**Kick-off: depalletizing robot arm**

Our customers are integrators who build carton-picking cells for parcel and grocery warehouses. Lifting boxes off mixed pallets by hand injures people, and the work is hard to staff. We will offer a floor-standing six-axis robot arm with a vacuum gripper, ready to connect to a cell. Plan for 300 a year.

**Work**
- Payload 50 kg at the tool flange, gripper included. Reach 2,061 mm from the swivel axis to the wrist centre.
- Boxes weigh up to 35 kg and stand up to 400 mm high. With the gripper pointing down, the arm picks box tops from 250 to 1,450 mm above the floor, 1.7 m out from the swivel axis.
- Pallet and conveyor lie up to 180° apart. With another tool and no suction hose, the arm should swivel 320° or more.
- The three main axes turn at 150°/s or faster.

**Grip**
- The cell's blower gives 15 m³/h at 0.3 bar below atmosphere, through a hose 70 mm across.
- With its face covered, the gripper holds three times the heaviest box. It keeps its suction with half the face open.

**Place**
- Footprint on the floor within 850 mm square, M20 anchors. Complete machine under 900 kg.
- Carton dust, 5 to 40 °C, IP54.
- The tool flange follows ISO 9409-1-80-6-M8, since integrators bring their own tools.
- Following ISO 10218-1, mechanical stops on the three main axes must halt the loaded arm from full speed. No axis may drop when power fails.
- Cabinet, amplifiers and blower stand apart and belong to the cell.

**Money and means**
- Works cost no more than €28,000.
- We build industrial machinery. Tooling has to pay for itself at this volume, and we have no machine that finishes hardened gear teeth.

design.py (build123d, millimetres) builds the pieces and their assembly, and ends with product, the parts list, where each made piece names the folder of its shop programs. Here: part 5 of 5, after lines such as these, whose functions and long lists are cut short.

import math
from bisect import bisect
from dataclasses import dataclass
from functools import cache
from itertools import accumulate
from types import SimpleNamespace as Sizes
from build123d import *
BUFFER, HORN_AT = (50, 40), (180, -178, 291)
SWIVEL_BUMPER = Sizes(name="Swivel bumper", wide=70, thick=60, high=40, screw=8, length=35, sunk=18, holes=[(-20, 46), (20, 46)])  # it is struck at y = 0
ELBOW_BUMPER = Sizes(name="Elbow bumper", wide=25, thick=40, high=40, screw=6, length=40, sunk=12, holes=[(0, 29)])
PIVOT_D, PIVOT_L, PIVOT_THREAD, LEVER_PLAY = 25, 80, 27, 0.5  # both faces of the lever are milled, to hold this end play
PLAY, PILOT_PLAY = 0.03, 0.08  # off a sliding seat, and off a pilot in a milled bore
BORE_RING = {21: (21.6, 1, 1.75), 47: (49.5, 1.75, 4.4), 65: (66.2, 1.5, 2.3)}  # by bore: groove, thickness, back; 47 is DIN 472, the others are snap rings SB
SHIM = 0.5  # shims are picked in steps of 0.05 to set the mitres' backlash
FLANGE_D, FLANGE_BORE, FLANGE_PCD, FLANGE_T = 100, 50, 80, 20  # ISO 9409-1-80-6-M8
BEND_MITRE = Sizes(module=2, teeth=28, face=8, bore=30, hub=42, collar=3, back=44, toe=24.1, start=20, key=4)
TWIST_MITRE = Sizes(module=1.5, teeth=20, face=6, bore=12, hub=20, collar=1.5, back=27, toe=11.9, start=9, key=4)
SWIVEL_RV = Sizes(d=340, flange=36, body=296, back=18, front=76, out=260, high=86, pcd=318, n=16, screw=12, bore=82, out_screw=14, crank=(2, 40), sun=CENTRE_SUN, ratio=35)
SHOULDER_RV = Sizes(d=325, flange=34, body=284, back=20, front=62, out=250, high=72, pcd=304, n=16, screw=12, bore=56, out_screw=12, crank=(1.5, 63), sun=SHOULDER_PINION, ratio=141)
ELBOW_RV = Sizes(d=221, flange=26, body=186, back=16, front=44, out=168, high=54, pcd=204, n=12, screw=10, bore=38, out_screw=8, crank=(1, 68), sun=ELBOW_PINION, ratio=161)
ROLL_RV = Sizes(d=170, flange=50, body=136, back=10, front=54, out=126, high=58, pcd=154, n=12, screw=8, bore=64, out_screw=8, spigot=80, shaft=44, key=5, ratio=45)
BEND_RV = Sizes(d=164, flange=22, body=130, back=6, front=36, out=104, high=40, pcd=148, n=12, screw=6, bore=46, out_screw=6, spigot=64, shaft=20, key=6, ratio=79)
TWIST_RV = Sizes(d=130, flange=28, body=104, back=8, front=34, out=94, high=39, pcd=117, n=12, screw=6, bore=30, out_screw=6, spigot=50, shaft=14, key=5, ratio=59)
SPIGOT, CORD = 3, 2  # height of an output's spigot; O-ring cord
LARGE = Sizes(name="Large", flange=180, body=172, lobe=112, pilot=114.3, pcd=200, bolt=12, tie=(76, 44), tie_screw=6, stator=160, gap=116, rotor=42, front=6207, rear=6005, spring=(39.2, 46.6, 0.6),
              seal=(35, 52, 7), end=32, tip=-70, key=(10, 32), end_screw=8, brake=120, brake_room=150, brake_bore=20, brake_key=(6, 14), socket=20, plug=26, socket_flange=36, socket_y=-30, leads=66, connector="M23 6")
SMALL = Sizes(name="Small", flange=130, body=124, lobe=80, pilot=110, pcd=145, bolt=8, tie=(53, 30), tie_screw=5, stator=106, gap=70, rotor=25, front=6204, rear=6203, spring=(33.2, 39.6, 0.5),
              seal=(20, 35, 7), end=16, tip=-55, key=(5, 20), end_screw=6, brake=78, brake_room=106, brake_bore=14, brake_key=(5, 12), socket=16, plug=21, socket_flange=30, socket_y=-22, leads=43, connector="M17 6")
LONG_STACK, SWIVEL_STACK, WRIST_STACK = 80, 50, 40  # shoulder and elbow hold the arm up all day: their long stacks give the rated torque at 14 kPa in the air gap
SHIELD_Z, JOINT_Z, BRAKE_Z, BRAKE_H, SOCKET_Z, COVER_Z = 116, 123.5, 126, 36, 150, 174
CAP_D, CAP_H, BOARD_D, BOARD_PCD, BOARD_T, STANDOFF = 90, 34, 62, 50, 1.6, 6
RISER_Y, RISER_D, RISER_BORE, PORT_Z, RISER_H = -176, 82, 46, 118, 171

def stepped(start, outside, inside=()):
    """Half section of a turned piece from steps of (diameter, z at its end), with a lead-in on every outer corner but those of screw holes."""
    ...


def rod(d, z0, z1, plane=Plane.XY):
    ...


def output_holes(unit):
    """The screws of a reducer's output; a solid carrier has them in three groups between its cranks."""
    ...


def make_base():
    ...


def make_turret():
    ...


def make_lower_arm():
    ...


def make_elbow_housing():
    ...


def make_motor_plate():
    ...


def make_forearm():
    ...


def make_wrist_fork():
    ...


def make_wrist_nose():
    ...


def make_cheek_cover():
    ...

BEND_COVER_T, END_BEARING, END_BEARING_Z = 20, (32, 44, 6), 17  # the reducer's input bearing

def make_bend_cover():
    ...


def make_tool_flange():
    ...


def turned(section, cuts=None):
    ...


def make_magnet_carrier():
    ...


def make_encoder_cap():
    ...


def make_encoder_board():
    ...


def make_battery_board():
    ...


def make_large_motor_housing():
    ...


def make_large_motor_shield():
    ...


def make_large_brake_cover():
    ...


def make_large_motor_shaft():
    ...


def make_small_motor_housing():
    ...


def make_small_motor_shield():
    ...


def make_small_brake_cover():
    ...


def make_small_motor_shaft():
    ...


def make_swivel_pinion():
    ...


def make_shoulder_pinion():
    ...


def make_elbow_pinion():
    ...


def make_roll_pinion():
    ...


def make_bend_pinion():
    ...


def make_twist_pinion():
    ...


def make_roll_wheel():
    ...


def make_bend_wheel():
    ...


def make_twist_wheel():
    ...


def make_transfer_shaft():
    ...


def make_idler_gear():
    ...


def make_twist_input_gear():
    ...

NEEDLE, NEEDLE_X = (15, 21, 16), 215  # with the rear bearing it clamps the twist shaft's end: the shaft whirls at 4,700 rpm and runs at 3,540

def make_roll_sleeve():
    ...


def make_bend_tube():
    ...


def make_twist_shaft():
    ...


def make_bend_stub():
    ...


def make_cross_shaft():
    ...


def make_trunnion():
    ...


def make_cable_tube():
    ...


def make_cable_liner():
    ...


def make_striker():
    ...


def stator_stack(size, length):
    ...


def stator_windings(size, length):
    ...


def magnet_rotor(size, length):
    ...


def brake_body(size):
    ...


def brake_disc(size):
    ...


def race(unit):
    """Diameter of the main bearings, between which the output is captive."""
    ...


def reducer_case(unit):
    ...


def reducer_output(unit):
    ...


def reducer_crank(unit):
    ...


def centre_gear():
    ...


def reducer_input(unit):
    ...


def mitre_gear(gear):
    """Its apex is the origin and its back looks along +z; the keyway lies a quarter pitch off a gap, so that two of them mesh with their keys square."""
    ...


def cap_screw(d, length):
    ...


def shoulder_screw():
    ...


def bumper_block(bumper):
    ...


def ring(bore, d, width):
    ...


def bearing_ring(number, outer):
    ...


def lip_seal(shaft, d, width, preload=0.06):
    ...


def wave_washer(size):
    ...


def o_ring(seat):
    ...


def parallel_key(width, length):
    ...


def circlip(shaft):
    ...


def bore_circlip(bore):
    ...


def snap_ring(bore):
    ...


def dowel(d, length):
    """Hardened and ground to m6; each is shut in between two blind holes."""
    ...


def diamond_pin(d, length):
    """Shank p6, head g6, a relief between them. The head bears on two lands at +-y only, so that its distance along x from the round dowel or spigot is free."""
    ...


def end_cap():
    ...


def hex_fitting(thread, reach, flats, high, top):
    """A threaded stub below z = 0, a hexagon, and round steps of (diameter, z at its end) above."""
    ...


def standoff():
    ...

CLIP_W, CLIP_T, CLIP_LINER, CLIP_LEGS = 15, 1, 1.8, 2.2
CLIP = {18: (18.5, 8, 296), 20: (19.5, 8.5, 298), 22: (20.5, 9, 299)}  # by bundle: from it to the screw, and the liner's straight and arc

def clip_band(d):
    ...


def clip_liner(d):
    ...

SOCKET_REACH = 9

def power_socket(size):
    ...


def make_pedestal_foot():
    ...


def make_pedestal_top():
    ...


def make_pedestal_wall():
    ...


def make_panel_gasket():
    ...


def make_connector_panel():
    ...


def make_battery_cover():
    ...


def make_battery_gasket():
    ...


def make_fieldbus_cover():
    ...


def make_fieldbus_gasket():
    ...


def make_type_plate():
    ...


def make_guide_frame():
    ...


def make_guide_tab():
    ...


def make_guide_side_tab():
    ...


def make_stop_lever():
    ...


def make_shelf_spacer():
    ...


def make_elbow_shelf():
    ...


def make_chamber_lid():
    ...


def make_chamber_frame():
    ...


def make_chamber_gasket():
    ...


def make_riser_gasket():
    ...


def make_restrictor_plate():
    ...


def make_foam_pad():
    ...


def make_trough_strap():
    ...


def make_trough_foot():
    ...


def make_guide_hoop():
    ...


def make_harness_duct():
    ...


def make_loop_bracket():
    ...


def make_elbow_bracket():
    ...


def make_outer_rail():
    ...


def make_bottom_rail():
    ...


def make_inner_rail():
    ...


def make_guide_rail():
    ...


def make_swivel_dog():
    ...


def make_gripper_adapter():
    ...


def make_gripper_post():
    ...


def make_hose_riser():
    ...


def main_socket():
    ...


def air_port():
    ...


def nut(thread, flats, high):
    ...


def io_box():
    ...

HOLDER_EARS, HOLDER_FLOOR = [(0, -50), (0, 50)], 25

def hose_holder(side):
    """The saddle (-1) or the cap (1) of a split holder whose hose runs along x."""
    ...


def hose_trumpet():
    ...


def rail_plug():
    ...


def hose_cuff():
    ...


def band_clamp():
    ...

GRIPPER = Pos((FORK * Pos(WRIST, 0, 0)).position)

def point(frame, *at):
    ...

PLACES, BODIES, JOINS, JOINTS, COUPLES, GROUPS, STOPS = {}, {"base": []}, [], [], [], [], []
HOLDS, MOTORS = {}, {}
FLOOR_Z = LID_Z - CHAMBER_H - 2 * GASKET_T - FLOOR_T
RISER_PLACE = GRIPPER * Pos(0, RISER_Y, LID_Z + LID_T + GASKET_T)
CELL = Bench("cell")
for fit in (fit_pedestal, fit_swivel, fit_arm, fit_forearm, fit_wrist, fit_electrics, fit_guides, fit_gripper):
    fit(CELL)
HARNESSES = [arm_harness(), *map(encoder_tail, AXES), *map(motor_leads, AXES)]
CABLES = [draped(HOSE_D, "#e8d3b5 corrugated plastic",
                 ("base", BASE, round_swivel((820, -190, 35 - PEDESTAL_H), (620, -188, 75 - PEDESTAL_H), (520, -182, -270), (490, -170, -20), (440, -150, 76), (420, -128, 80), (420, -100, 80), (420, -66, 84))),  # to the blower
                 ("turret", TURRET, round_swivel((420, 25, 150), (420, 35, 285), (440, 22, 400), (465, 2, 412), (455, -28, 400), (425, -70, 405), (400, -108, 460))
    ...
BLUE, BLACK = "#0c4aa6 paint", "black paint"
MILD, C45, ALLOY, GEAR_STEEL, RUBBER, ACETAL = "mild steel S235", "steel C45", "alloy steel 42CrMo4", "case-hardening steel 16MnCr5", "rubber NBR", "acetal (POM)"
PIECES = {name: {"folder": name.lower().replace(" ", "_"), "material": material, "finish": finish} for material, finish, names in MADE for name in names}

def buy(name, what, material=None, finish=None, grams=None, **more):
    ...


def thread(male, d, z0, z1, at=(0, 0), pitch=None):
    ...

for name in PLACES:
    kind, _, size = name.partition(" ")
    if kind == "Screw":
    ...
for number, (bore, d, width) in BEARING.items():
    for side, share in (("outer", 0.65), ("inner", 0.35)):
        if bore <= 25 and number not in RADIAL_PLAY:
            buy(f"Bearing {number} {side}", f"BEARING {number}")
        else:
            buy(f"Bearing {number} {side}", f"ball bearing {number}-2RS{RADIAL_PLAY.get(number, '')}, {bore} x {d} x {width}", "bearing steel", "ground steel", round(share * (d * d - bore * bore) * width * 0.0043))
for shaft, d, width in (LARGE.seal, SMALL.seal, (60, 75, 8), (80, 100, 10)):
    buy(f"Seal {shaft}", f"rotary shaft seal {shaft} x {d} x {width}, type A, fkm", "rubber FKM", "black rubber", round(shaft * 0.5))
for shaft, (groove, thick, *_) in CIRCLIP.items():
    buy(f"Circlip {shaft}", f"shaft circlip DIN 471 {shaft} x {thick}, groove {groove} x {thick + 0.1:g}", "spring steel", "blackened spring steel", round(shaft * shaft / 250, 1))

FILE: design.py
for bore, name, what, grams in ((21, "Snap ring", "snap ring SB", 0.8), (47, "Bore circlip", "bore circlip DIN 472", 6.5), (65, "Snap ring", "snap ring SB", 5.3)):
    groove, thick, _ = BORE_RING[bore]
    buy(f"{name} {bore}", f"{what} {bore} x {thick}, groove {groove} x {thick + 0.1:g}", "spring steel", "blackened spring steel", grams)
for size, stack, rating, grams in ((LARGE, LONG_STACK, "3.7 kW, 23.5 N m at 16 A", (5500, 900, 5300)), (LARGE, SWIVEL_STACK, "3 kW, 19 N m at 12 A", (3450, 900, 3300)),
                                   (SMALL, LONG_STACK, "1.3 kW, 8.3 N m at 6.5 A", (2900, 430, 1900)), (SMALL, WRIST_STACK, "0.85 kW, 5.4 N m at 4 A", (1450, 430, 950))):
    for (part, material, finish), weight in zip((("Stator", "laminated silicon steel", "steel"), ("Windings", "copper, potted", "copper"), ("Rotor", "steel with neodymium magnets", "nickel")), grams):
        buy(f"{part} {size.stator}x{stack}", f"frameless servo motor {size.stator} x {stack}, 400 V, {rating}, up to 5000 rpm", material, finish, weight)
for size, rating, grams, plug in ((LARGE, "43 N m, 24 V 20 W", 2500, "M23"), (SMALL, "12 N m, 24 V 10 W", 1000, "M17")):
    what = f"spring-applied holding brake {rating}, bore {size.brake_bore}, {size.brake} x {BRAKE_H}, flange"
    buy(size.name + " brake", what, MILD, "zinc steel", grams)
    buy(size.name + " brake disc", what, "steel hub, aluminium disc with linings", "black linings", grams / 10)
    bore, d, thick = size.spring
    buy(size.name + " wave washer", f"wave spring washer for a bearing, {d} x {bore} x {thick}", "spring steel", "blackened spring steel", 2)
    buy(size.name + " power socket", f"{plug} power socket, 6 crimp pins, angled, square flange with gasket, 630 V, earth pin bonded to its shell", "zinc", "black plastic", 4 * size.plug)
for axis, unit, torque, grams in (("Swivel", SWIVEL_RV, 1960, dict(case=19000, output=27000, crank=850)), ("Shoulder", SHOULDER_RV, 3136, dict(case=17000, output=23000, crank=1200)),
                                  ("Elbow", ELBOW_RV, 1225, dict(case=5700, output=7000, crank=420)), ("Roll", ROLL_RV, 420, dict(case=3600, output=4600, input=900)),
                                  ("Bend", BEND_RV, 350, dict(case=2300, output=2400, input=500, bearing=25)), ("Twist", TWIST_RV, 190, dict(case=1400, output=2200, input=230))):
    what = f"cycloidal reducer {unit.d} x {unit.back + unit.high}, {unit.ratio} to 1, {torque} N m, with main bearings"
    for part, weight in grams.items():
        buy(f"{axis} reducer {part}", what, "bearing steel", {"Swivel": "dark grey paint", "Roll": BLUE, "Bend": BLUE}.get(axis, "blackened steel") if part == "case" else "ground steel", weight)
    buy(f"{axis} reducer seal", what, "rubber FKM", "brown rubber", round(unit.out / 3))
    buy(f"O-ring {unit.body}", f"ORING {unit.body - 4}x{CORD}")
    if unit is SWIVEL_RV:
        buy(f"O-ring {unit.bore}", f"ORING {unit.bore - 4}x{CORD}")
        buy("Swivel reducer centre gear", what, "bearing steel", "ground steel", 7000)
    if unit is not ROLL_RV and unit is not BEND_RV:
        PIECES[f"{axis} reducer output"]["threads"] = [thread(False, unit.out_screw, unit.high, unit.high - 2 * unit.out_screw, at) for at in output_holes(unit)]
for name, gear, grams in (("Bend mitre gear", BEND_MITRE, 170), ("Twist mitre gear", TWIST_MITRE, 35)):
    buy(name, f"mitre bevel gear, module {gear.module}, {gear.teeth} teeth, bore {gear.bore} with keyway {gear.key}, hardened and ground", GEAR_STEEL, "ground steel", grams)
for d in CLIP:
    what = f"cable clamp DIN 3016-1, {d} x {CLIP_W}, with rubber profile"
    buy(f"Clip band {d}", what, "zinc steel", "zinc steel", round(0.6 * d))
    buy(f"Clip liner {d}", what, "rubber", "black rubber", round(0.14 * d, 1))
for d in (20, 25):
    buy(f"Lock nut M{d}", f"lock nut M{d}x1.5", "brass", "nickel", d - 14, threads=[thread(False, d, 0, 4, pitch=1.5)])
for d, length, grams in ((6, 16, 3), (8, 20, 6.5)):
    buy(f"Diamond pin {d}x{length}", f"diamond locating pin {d} p6 x {length}, head g6 and {d} long, steel, hardened and ground", "hardened steel, 60 HRC", "ground steel", grams)
buy("Nut M6", "ISO4032 M6")
buy("Earth washer", "ISO7089 M8")
buy("Needle bearing", "drawn cup needle bearing HK1516-2RS, 15 x 21 x 16, greased for life", "bearing steel", "ground steel", 15)
buy("Shim ring", "shim ring DIN 988, 12 x 18 x 0.5", "steel", "bright steel", 0.5)
buy("Shim 12", "precision shim ring 12 x 14 x 0.5", "steel", "bright steel", 0.2)
buy("Shim 47", "shim ring DIN 988, 37 x 47 x 0.5", "steel", "bright steel", 2.5)
buy("Shoulder screw", f"shoulder screw {PIVOT_D} x {PIVOT_L}, M20, ISO 7379, 12.9", "steel", "blackened steel", 490, threads=[thread(True, 20, 0, -PIVOT_THREAD)])
for bumper, grams in ((SWIVEL_BUMPER, 200), (ELBOW_BUMPER, 50)):
    buy(bumper.name, f"polyurethane bumper block {bumper.wide} x {bumper.thick} x {bumper.high}, 55 Shore D, counterbored and sleeved for M{bumper.screw}", "polyurethane rubber", "black rubber", grams)
buy("Rail plug", "ribbed end plug for tube 20 x 2", "rubber", "black rubber", 3)
buy("Washer M20", "washer ISO 7092 M20, 21 x 34 x 3", "steel", "zinc steel", 13)
buy("Pinion washer", "washer DIN 440 M6, 6.6 x 22 x 2", "steel", "zinc steel", 5)
buy("Encoder magnet", "encoder magnet 6 x 2.5, diametric", "neodymium", "nickel", 0.5)
buy("Standoff", "hexagon standoff M3 x 6, male and female", "brass", "nickel", 1.3, threads=[thread(True, 3, 0, -6), thread(False, 3, STANDOFF, 1)])
buy("Encoder socket", "M12 panel socket, 5 pins, screened, with leads", "brass", "nickel", 18, threads=[thread(True, 12, 0, -SOCKET_REACH, pitch=1)])
buy("Grease nipple", "grease nipple M6, DIN 3405 flush type", "zinc steel", "zinc steel", 3, threads=[thread(True, 6, 0, -5.5)])
buy("Grease plug", "screw plug M6, sealed", "zinc steel", "zinc steel", 3, threads=[thread(True, 6, 0, -5.5)])
buy("End cap", "sealing end cap 62 x 7, rubber-covered steel", "rubber NBR", "black rubber", 25)
buy("Stop buffer", "polyurethane buffer 50 x 40, 55 Shore D, 70 kN, stud M8", "polyurethane rubber", "black rubber", 130, threads=[thread(True, 8, 0, -8)])
buy("Main socket", "heavy-duty panel connector 16B with its gasket and two levers, modular inserts with single and twin crimp contacts, to 690 V 40 A, housing earthed", "aluminium", "grey paint", 300)
buy("User socket", "round panel connector, 24 pins", "aluminium", "nickel", 60, threads=[thread(True, 25, 0, -12, pitch=1.5)])
buy("Air port", "bulkhead air fitting Rc3/8 to 8 mm tube", "brass", "nickel", 70, threads=[thread(False, 16.662, 14, 3, pitch=1.337), thread(True, 20, 0, -16, pitch=1.5)])
buy("Valve box", "valve and I/O box, 24 V, IP65, M12 sockets", "aluminium", "#6c7b74 paint", 1100)
buy("Holder saddle", "hose holder saddle, size 70", "PA6", "black plastic", 190, threads=[thread(False, 5, 0, -15, at) for at in HOLDER_EARS])
buy("Holder cap", "hose holder cap, size 70", "PA6", "black plastic", 85)
buy("Hose trumpet", "trumpet insert for hose holder, size 70", "PA6", "#e8b020 plastic", 150)
buy("Hose cuff", "hose cuff 63 to 70", "rubber EPDM", "black rubber", 130)
buy("Band clamp", "worm-drive hose clip 70 to 90", "stainless steel 304", "stainless steel", 30)
buy("Vent valve", "solenoid vent valve 24 V 8 W, M20x1.5, with silencer", "aluminium", "aluminium", 260, threads=[thread(True, 20, 0, -12, pitch=1.5)])
buy("Vacuum sensor", "vacuum switch 24 V, M10x1, M12 socket", "stainless steel 304", "stainless steel", 90, threads=[thread(True, 10, 0, -9, pitch=1)])


def copies(name, shape):
    return [place * shape for place in PLACES[name]]


if __name__ == "__main__":
    assembly = Compound(children=[
        *copies("Pedestal foot", make_pedestal_foot()),  # Pedestal foot
        *copies("Pedestal wall", make_pedestal_wall()),  # Pedestal wall
        *copies("Pedestal top", make_pedestal_top()),  # Pedestal top
        *copies("Turret", make_turret()),  # Turret
        *copies("Cable tube", make_cable_tube()),  # Cable tube
        *copies("Base", make_base()),  # Base
        *copies("Large motor shaft", make_large_motor_shaft()),  # Large motor shaft
        *copies("Large motor housing", make_large_motor_housing()),  # Large motor housing
        *copies("Large motor shield", make_large_motor_shield()),  # Large motor shield
        *copies("Large brake cover", make_large_brake_cover()),  # Large brake cover
        *copies("Magnet carrier", make_magnet_carrier()),  # Magnet carrier
        *copies("Encoder board", make_encoder_board()),  # Encoder board
        *copies("Encoder cap", make_encoder_cap()),  # Encoder cap
        *copies("Swivel pinion", make_swivel_pinion()),  # Swivel pinion
        *copies("Swivel dog", make_swivel_dog()),  # Swivel dog
        *copies("Shoulder pinion", make_shoulder_pinion()),  # Shoulder pinion
        *copies("Lower arm", make_lower_arm()),  # Lower arm
        *copies("Elbow housing", make_elbow_housing()),  # Elbow housing
        *copies("Small motor shaft", make_small_motor_shaft()),  # Small motor shaft
        *copies("Small motor housing", make_small_motor_housing()),  # Small motor housing
        *copies("Small motor shield", make_small_motor_shield()),  # Small motor shield
        *copies("Small brake cover", make_small_brake_cover()),  # Small brake cover
        *copies("Elbow pinion", make_elbow_pinion()),  # Elbow pinion
        *copies("Forearm", make_forearm()),  # Forearm
        *copies("Roll sleeve", make_roll_sleeve()),  # Roll sleeve
        *copies("Bend tube", make_bend_tube()),  # Bend tube
        *copies("Twist shaft", make_twist_shaft()),  # Twist shaft
        *copies("Roll wheel", make_roll_wheel()),  # Roll wheel
        *copies("Bend wheel", make_bend_wheel()),  # Bend wheel
        *copies("Twist wheel", make_twist_wheel()),  # Twist wheel
        *copies("Motor plate", make_motor_plate()),  # Motor plate
        *copies("Roll pinion", make_roll_pinion()),  # Roll pinion
        *copies("Bend pinion", make_bend_pinion()),  # Bend pinion
        *copies("Twist pinion", make_twist_pinion()),  # Twist pinion
        *copies("Wrist fork", make_wrist_fork()),  # Wrist fork
        *copies("Bend stub", make_bend_stub()),  # Bend stub
        *copies("Bend cover", make_bend_cover()),  # Bend cover
        *copies("Trunnion", make_trunnion()),  # Trunnion
        *copies("Cross shaft", make_cross_shaft()),  # Cross shaft
        *copies("Transfer shaft", make_transfer_shaft()),  # Transfer shaft
        *copies("Idler gear", make_idler_gear()),  # Idler gear
        *copies("Wrist nose", make_wrist_nose()),  # Wrist nose
        *copies("Cheek cover", make_cheek_cover()),  # Cheek cover
        *copies("Twist input gear", make_twist_input_gear()),  # Twist input gear
        *copies("Tool flange", make_tool_flange()),  # Tool flange
        *copies("Connector panel", make_connector_panel()),  # Connector panel
        *copies("Fieldbus gasket", make_fieldbus_gasket()),  # Fieldbus gasket
        *copies("Fieldbus cover", make_fieldbus_cover()),  # Fieldbus cover
        *copies("Panel gasket", make_panel_gasket()),  # Panel gasket
        *copies("Battery gasket", make_battery_gasket()),  # Battery gasket
        *copies("Battery cover", make_battery_cover()),  # Battery cover
        *copies("Battery board", make_battery_board()),  # Battery board
        *copies("Type plate", make_type_plate()),  # Type plate
        *copies("Loop bracket", make_loop_bracket()),  # Loop bracket
        *copies("Elbow bracket", make_elbow_bracket()),  # Elbow bracket
        *copies("Shelf spacer", make_shelf_spacer()),  # Shelf spacer
        *copies("Elbow shelf", make_elbow_shelf()),  # Elbow shelf
        *copies("Harness duct", make_harness_duct()),  # Harness duct
        *copies("Bottom rail", make_bottom_rail()),  # Bottom rail
        *copies("Trough strap", make_trough_strap()),  # Trough strap
        *copies("Outer rail", make_outer_rail()),  # Outer rail
        *copies("Inner rail", make_inner_rail()),  # Inner rail
        *copies("Trough foot", make_trough_foot()),  # Trough foot
        *copies("Guide frame", make_guide_frame()),  # Guide frame
        *copies("Guide tab", make_guide_tab()),  # Guide tab
        *copies("Guide rail", make_guide_rail()),  # Guide rail
        *copies("Guide hoop", make_guide_hoop()),  # Guide hoop
        *copies("Gripper adapter", make_gripper_adapter()),  # Gripper adapter
        *copies("Chamber lid", make_chamber_lid()),  # Chamber lid
        *copies("Gripper post", make_gripper_post()),  # Gripper post
        *copies("Riser gasket", make_riser_gasket()),  # Riser gasket

        *copies("Hose riser", make_hose_riser()),  # Hose riser
        *copies("Chamber gasket", make_chamber_gasket()),  # Chamber gasket
        *copies("Chamber frame", make_chamber_frame()),  # Chamber frame
        *copies("Restrictor plate", make_restrictor_plate()),  # Restrictor plate
        *copies("Foam pad", make_foam_pad()),  # Foam pad
        *copies("Guide side tab", make_guide_side_tab()),  # Guide side tab
        *copies("Stop lever", make_stop_lever()),  # Stop lever
        *copies("Striker", make_striker()),  # Striker
        *copies("Cable liner", make_cable_liner()),  # Cable liner
        *copies("Shoulder screw", shoulder_screw()),  # Shoulder screw
        *copies("Swivel bumper", bumper_block(SWIVEL_BUMPER)),  # Swivel bumper
        *copies("Elbow bumper", bumper_block(ELBOW_BUMPER)),  # Elbow bumper
        *copies("Dowel 12x30", dowel(12, 30)),  # Dowel 12x30
        *copies("Seal 80", lip_seal(80, 100, 10)),  # Seal 80
        *copies("Bearing 6820 outer", bearing_ring(6820, True)),  # Bearing 6820 outer
        *copies("Bearing 6820 inner", bearing_ring(6820, False)),  # Bearing 6820 inner
        *copies("Swivel reducer case", reducer_case(SWIVEL_RV)),  # Swivel reducer case
        *copies("Swivel reducer output", reducer_output(SWIVEL_RV)),  # Swivel reducer output
        *copies("Swivel reducer seal", lip_seal(SWIVEL_RV.out, race(SWIVEL_RV), 7, 0.12)),  # Swivel reducer seal
        *copies("Swivel reducer centre gear", centre_gear()),  # Swivel reducer centre gear
        *copies("Swivel reducer crank", reducer_crank(SWIVEL_RV)),  # Swivel reducer crank
        *copies("O-ring 296", o_ring(296)),  # O-ring 296
        *copies("O-ring 82", o_ring(82)),  # O-ring 82
        *copies("Clip band 18", clip_band(18)),  # Clip band 18
        *copies("Clip liner 18", clip_liner(18)),  # Clip liner 18
        *copies("Clip band 20", clip_band(20)),  # Clip band 20
        *copies("Clip liner 20", clip_liner(20)),  # Clip liner 20
        *copies("Washer M20", ring(21, 34, 3)),  # Washer M20
        *copies("Rotor 160x50", magnet_rotor(LARGE, SWIVEL_STACK)),  # Rotor 160x50
        *copies("Bearing 6207 outer", bearing_ring(6207, True)),  # Bearing 6207 outer
        *copies("Bearing 6207 inner", bearing_ring(6207, False)),  # Bearing 6207 inner
        *copies("Bearing 6005 outer", bearing_ring(6005, True)),  # Bearing 6005 outer
        *copies("Bearing 6005 inner", bearing_ring(6005, False)),  # Bearing 6005 inner
        *copies("Large wave washer", wave_washer(LARGE)),  # Large wave washer
        *copies("Small wave washer", wave_washer(SMALL)),  # Small wave washer
        *copies("Bearing 6010 outer", bearing_ring(6010, True)),  # Bearing 6010 outer
        *copies("Bearing 6010 inner", bearing_ring(6010, False)),  # Bearing 6010 inner
        *copies("Stator 160x50", stator_stack(LARGE, SWIVEL_STACK)),  # Stator 160x50
        *copies("Windings 160x50", stator_windings(LARGE, SWIVEL_STACK)),  # Windings 160x50
        *copies("Seal 35", lip_seal(*LARGE.seal)),  # Seal 35
        *copies("Key 6x14", parallel_key(6, 14)),  # Key 6x14
        *copies("Large brake", brake_body(LARGE)),  # Large brake
        *copies("Large brake disc", brake_disc(LARGE)),  # Large brake disc
        *copies("Large power socket", power_socket(LARGE)),  # Large power socket
        *copies("Encoder magnet", rod(6, 0, 2.5)),  # Encoder magnet
        *copies("Standoff", standoff()),  # Standoff
        *copies("Encoder socket", hex_fitting(12, SOCKET_REACH, 15, 4, [(11.8, 14)])),  # Encoder socket
        *copies("Key 10x32", parallel_key(10, 32)),  # Key 10x32
        *copies("Grease nipple", hex_fitting(6, 5.5, 8, 2, [(6.5, 3)])),  # Grease nipple
        *copies("Grease plug", hex_fitting(6, 5.5, 10, 3, [])),  # Grease plug
        *copies("Stop buffer", turned(stepped(-8, [(8, 0), BUFFER]))),  # Stop buffer
        *copies("Shoulder reducer case", reducer_case(SHOULDER_RV)),  # Shoulder reducer case
        *copies("Shoulder reducer output", reducer_output(SHOULDER_RV)),  # Shoulder reducer output
        *copies("Shoulder reducer seal", lip_seal(SHOULDER_RV.out, race(SHOULDER_RV), 7, 0.12)),  # Shoulder reducer seal
        *copies("Shoulder reducer crank", reducer_crank(SHOULDER_RV)),  # Shoulder reducer crank
        *copies("O-ring 284", o_ring(284)),  # O-ring 284
        *copies("Rotor 160x80", magnet_rotor(LARGE, LONG_STACK)),  # Rotor 160x80
        *copies("Stator 160x80", stator_stack(LARGE, LONG_STACK)),  # Stator 160x80
        *copies("Windings 160x80", stator_windings(LARGE, LONG_STACK)),  # Windings 160x80
        *copies("Bearing 6810 outer", bearing_ring(6810, True)),  # Bearing 6810 outer
        *copies("Bearing 6810 inner", bearing_ring(6810, False)),  # Bearing 6810 inner
        *copies("Elbow reducer case", reducer_case(ELBOW_RV)),  # Elbow reducer case
        *copies("Elbow reducer output", reducer_output(ELBOW_RV)),  # Elbow reducer output
        *copies("Elbow reducer seal", lip_seal(ELBOW_RV.out, race(ELBOW_RV), 7, 0.12)),  # Elbow reducer seal
        *copies("Elbow reducer crank", reducer_crank(ELBOW_RV)),  # Elbow reducer crank
        *copies("O-ring 186", o_ring(186)),  # O-ring 186
        *copies("Rotor 106x80", magnet_rotor(SMALL, LONG_STACK)),  # Rotor 106x80
        *copies("Bearing 6204 outer", bearing_ring(6204, True)),  # Bearing 6204 outer
        *copies("Bearing 6204 inner", bearing_ring(6204, False)),  # Bearing 6204 inner
        *copies("Bearing 6203 outer", bearing_ring(6203, True)),  # Bearing 6203 outer
        *copies("Bearing 6203 inner", bearing_ring(6203, False)),  # Bearing 6203 inner
        *copies("Stator 106x80", stator_stack(SMALL, LONG_STACK)),  # Stator 106x80
        *copies("Windings 106x80", stator_windings(SMALL, LONG_STACK)),  # Windings 106x80
        *copies("Seal 20", lip_seal(*SMALL.seal)),  # Seal 20
        *copies("Key 5x12", parallel_key(5, 12)),  # Key 5x12
        *copies("Small brake", brake_body(SMALL)),  # Small brake
        *copies("Small brake disc", brake_disc(SMALL)),  # Small brake disc
        *copies("Small power socket", power_socket(SMALL)),  # Small power socket
        *copies("Key 5x20", parallel_key(5, 20)),  # Key 5x20
        *copies("Roll reducer case", reducer_case(ROLL_RV)),  # Roll reducer case
        *copies("Roll reducer output", reducer_output(ROLL_RV)),  # Roll reducer output
        *copies("Roll reducer seal", lip_seal(ROLL_RV.out, race(ROLL_RV), 7, 0.12)),  # Roll reducer seal
        *copies("Roll reducer input", reducer_input(ROLL_RV)),  # Roll reducer input
        *copies("O-ring 136", o_ring(136)),  # O-ring 136
        *copies("Key 5x25", parallel_key(5, 25)),  # Key 5x25
        *copies("Bearing 6906 outer", bearing_ring(6906, True)),  # Bearing 6906 outer
        *copies("Bearing 6906 inner", bearing_ring(6906, False)),  # Bearing 6906 inner
        *copies("Key 4x14", parallel_key(4, 14)),  # Key 4x14
        *copies("Bend mitre gear", mitre_gear(BEND_MITRE)),  # Bend mitre gear
        *copies("Circlip 30", circlip(30)),  # Circlip 30
        *copies("Needle bearing", turned(stepped(0, [NEEDLE[1:]], [(NEEDLE[0] + PLAY, NEEDLE[2])]))),  # Needle bearing
        *copies("Bearing 6801 outer", bearing_ring(6801, True)),  # Bearing 6801 outer
        *copies("Bearing 6801 inner", bearing_ring(6801, False)),  # Bearing 6801 inner
        *copies("Shim ring", ring(12.1, 18, SHIM)),  # Shim ring
        *copies("Shim 12", ring(12.1, 14, SHIM)),  # Shim 12
        *copies("Shim 47", ring(37.1, 46.9, SHIM)),  # Shim 47
        *copies("Bore circlip 47", bore_circlip(47)),  # Bore circlip 47
        *copies("Snap ring 21", snap_ring(21)),  # Snap ring 21
        *copies("Snap ring 65", snap_ring(65)),  # Snap ring 65
        *copies("Twist mitre gear", mitre_gear(TWIST_MITRE)),  # Twist mitre gear
        *copies("Circlip 12", circlip(12)),  # Circlip 12
        *copies("End cap", end_cap()),  # End cap
        *copies("Circlip 50", circlip(50)),  # Circlip 50
        *copies("Bearing 6806 outer", bearing_ring(6806, True)),  # Bearing 6806 outer
        *copies("Bearing 6806 inner", bearing_ring(6806, False)),  # Bearing 6806 inner
        *copies("Circlip 15", circlip(15)),  # Circlip 15
        *copies("Dowel 6x16", dowel(6, 16)),  # Dowel 6x16
        *copies("Diamond pin 6x16", diamond_pin(6, 16)),  # Diamond pin 6x16
        *copies("Diamond pin 8x20", diamond_pin(8, 20)),  # Diamond pin 8x20
        *copies("Bearing 6901 outer", bearing_ring(6901, True)),  # Bearing 6901 outer
        *copies("Bearing 6901 inner", bearing_ring(6901, False)),  # Bearing 6901 inner
        *copies("Bearing 6001 outer", bearing_ring(6001, True)),  # Bearing 6001 outer
        *copies("Bearing 6001 inner", bearing_ring(6001, False)),  # Bearing 6001 inner
        *copies("Rotor 106x40", magnet_rotor(SMALL, WRIST_STACK)),  # Rotor 106x40
        *copies("Stator 106x40", stator_stack(SMALL, WRIST_STACK)),  # Stator 106x40
        *copies("Windings 106x40", stator_windings(SMALL, WRIST_STACK)),  # Windings 106x40
        *copies("Pinion washer", ring(6.6, 22, 2)),  # Pinion washer
        *copies("Seal 60", lip_seal(60, 75, 8)),  # Seal 60
        *copies("Bearing 6812 outer", bearing_ring(6812, True)),  # Bearing 6812 outer
        *copies("Bearing 6812 inner", bearing_ring(6812, False)),  # Bearing 6812 inner
        *copies("Bend reducer case", reducer_case(BEND_RV)),  # Bend reducer case
        *copies("Bend reducer output", reducer_output(BEND_RV)),  # Bend reducer output
        *copies("Bend reducer seal", lip_seal(BEND_RV.out, race(BEND_RV), 7, 0.12)),  # Bend reducer seal
        *copies("Bend reducer input", reducer_input(BEND_RV)),  # Bend reducer input
        *copies("Bend reducer bearing", ring(*END_BEARING)),  # Bend reducer bearing
        *copies("O-ring 130", o_ring(130)),  # O-ring 130
        *copies("Key 6x20", parallel_key(6, 20)),  # Key 6x20
        *copies("Bearing 6202 outer", bearing_ring(6202, True)),  # Bearing 6202 outer
        *copies("Bearing 6202 inner", bearing_ring(6202, False)),  # Bearing 6202 inner
        *copies("Twist reducer case", reducer_case(TWIST_RV)),  # Twist reducer case
        *copies("Twist reducer output", reducer_output(TWIST_RV)),  # Twist reducer output
        *copies("Twist reducer seal", lip_seal(TWIST_RV.out, race(TWIST_RV), 7, 0.12)),  # Twist reducer seal
        *copies("Twist reducer input", reducer_input(TWIST_RV)),  # Twist reducer input
        *copies("O-ring 104", o_ring(104)),  # O-ring 104
        *copies("Key 5x16", parallel_key(5, 16)),  # Key 5x16
        *copies("Main socket", main_socket()),  # Main socket
        *copies("User socket", hex_fitting(25, 12, 30, 4, [(27, 22)])),  # User socket
        *copies("Lock nut M25", nut(25, 30, 4)),  # Lock nut M25
        *copies("Air port", air_port()),  # Air port
        *copies("Lock nut M20", nut(20, 24, 4)),  # Lock nut M20
        *copies("Earth washer", ring(8.4, 16, 1.6)),  # Earth washer
        *copies("Clip band 22", clip_band(22)),  # Clip band 22
        *copies("Clip liner 22", clip_liner(22)),  # Clip liner 22
        *copies("Nut M6", nut(6, 10, 5.2)),  # Nut M6
        *copies("Valve box", io_box()),  # Valve box
        *copies("Rail plug", rail_plug()),  # Rail plug
        *copies("Holder saddle", hose_holder(-1)),  # Holder saddle
        *copies("Hose trumpet", hose_trumpet()),  # Hose trumpet
        *copies("Holder cap", hose_holder(1)),  # Holder cap
        *copies("Dowel 8x20", dowel(8, 20)),  # Dowel 8x20
        *copies("Vent valve", hex_fitting(20, 12, 27, 8, [(36, 42), (68, 60), (40, 70)])),  # Vent valve
        *copies("Vacuum sensor", hex_fitting(10, 9, 17, 8, [(28, 58), (12, 70)])),  # Vacuum sensor
        *copies("Hose cuff", hose_cuff()),  # Hose cuff
        *copies("Band clamp", band_clamp()),  # Band clamp
        *copies("Screw M3x6", cap_screw(3, 6)),  # Screw M3x6
        *copies("Screw M3x8", cap_screw(3, 8)),  # Screw M3x8
        *copies("Screw M4x8", cap_screw(4, 8)),  # Screw M4x8
        *copies("Screw M4x12", cap_screw(4, 12)),  # Screw M4x12
        *copies("Screw M4x35", cap_screw(4, 35)),  # Screw M4x35
        *copies("Screw M5x10", cap_screw(5, 10)),  # Screw M5x10
        *copies("Screw M5x12", cap_screw(5, 12)),  # Screw M5x12
        *copies("Screw M5x14", cap_screw(5, 14)),  # Screw M5x14
        *copies("Screw M5x25", cap_screw(5, 25)),  # Screw M5x25
        *copies("Screw M5x30", cap_screw(5, 30)),  # Screw M5x30
        *copies("Screw M5x45", cap_screw(5, 45)),  # Screw M5x45
        *copies("Screw M5x70", cap_screw(5, 70)),  # Screw M5x70
        *copies("Screw M6x12", cap_screw(6, 12)),  # Screw M6x12
        *copies("Screw M6x14", cap_screw(6, 14)),  # Screw M6x14
        *copies("Screw M6x16", cap_screw(6, 16)),  # Screw M6x16
        *copies("Screw M6x20", cap_screw(6, 20)),  # Screw M6x20
        *copies("Screw M6x40", cap_screw(6, 40)),  # Screw M6x40
        *copies("Screw M6x45", cap_screw(6, 45)),  # Screw M6x45
        *copies("Screw M6x55", cap_screw(6, 55)),  # Screw M6x55
        *copies("Screw M6x65", cap_screw(6, 65)),  # Screw M6x65
        *copies("Screw M6x70", cap_screw(6, 70)),  # Screw M6x70
        *copies("Screw M8x12", cap_screw(8, 12)),  # Screw M8x12
        *copies("Screw M8x16", cap_screw(8, 16)),  # Screw M8x16
        *copies("Screw M8x20", cap_screw(8, 20)),  # Screw M8x20
        *copies("Screw M8x25", cap_screw(8, 25)),  # Screw M8x25
        *copies("Screw M8x30", cap_screw(8, 30)),  # Screw M8x30
        *copies("Screw M8x35", cap_screw(8, 35)),  # Screw M8x35
        *copies("Screw M8x65", cap_screw(8, 65)),  # Screw M8x65
        *copies("Screw M8x75", cap_screw(8, 75)),  # Screw M8x75
        *copies("Screw M8x80", cap_screw(8, 80)),  # Screw M8x80
        *copies("Screw M10x35", cap_screw(10, 35)),  # Screw M10x35
        *copies("Screw M10x40", cap_screw(10, 40)),  # Screw M10x40
        *copies("Screw M10x45", cap_screw(10, 45)),  # Screw M10x45
        *copies("Screw M10x80", cap_screw(10, 80)),  # Screw M10x80
        *copies("Screw M12x35", cap_screw(12, 35)),  # Screw M12x35
        *copies("Screw M12x45", cap_screw(12, 45)),  # Screw M12x45
        *copies("Screw M12x50", cap_screw(12, 50)),  # Screw M12x50
        *copies("Screw M12x55", cap_screw(12, 55)),  # Screw M12x55
        *copies("Screw M14x45", cap_screw(14, 45)),  # Screw M14x45
        *copies("Screw M20x50", cap_screw(20, 50)),  # Screw M20x50
    ])
    product = {
        "name": "Six-axis depalletizing robot, 50 kg",
        "yearly": 300,
        "pieces": PIECES,
        "bodies": BODIES,
        "joins": JOINS,  # screws are of class 12.9; the thread locker and the liquid gasket on the gear rooms' flat joints are not listed
        "joints": JOINTS,
        "stops": STOPS,
        "followers": [{"joint": "stop lever", "between": ["Stop lever-1", "Striker-1"], "pushed": True}],
        "couples": COUPLES,
        "order": GROUPS + CELL.steps,
        "harnesses": HARNESSES,
        "cables": CABLES,
        # Rated torque is the lower of the reducer's rating and the motor's torque x ratio x efficiency (0.86 on the main axes, 0.7 in the wrist).
        # At full reach with 50 kg under the gripper, shoulder and elbow stay within their rating and use 40% of their peak; their brakes hold twice that load.
        # The twist motor turns with the roll as well as with the bend
        "drives": [{"joint": axis, "by": [MOTORS[axis].stator, MOTORS[axis].rotor], "rated": rated, "peak": peak, "speed": speed, "brake": True, **more} for axis, rated, peak, speed, more in (
            ("swivel", 1960, 4900, 180, {}), ("shoulder", 2850, 7100, 178, {}), ("elbow", 1145, 2860, 178, {}),
            ("roll", 300, 750, 250, {}), ("bend", 300, 750, 250, {"with": "roll"}), ("twist", 190, 470, 360, {"with": "bend"}))],
        "tools": [{"on": "Tool flange-1", "at": point(GRIPPER), "payload_kg": 50}],
        "stands": False,
        "mounted": ["Pedestal foot-1"],  # by four M20 floor anchors
        "show": [{"move": {"swivel": 95, "shoulder": -8, "elbow": -2, "bend": 6, "twist": 20}, "seconds": 1.2},
                 {"move": {"shoulder": 20, "elbow": -2, "bend": -22}, "seconds": 0.9},
                 {"move": {"shoulder": -18, "elbow": -6, "bend": 12, "roll": 15}, "seconds": 1},
                 {"move": {"swivel": -88, "twist": -30, "roll": 0}, "seconds": 1.7},
                 {"move": {"shoulder": 16, "elbow": 14, "bend": -2}, "seconds": 0.8},
                 {"move": {"swivel": 0, "shoulder": 0, "elbow": 0, "bend": 0, "twist": 0}, "seconds": 1.2}],
        "spec": {"grams": 790000,
                 "mates": [["Tool flange-1", f"PCD {FLANGE_PCD}"]],
                 "flows": [{"of": "air", "bar": -0.3, "in": point(GRIPPER, 0, 0, FLOOR_Z - 5), "out": point(RISER_PLACE, 0, 0, RISER_H - 5), "bore": 1}]},
    }
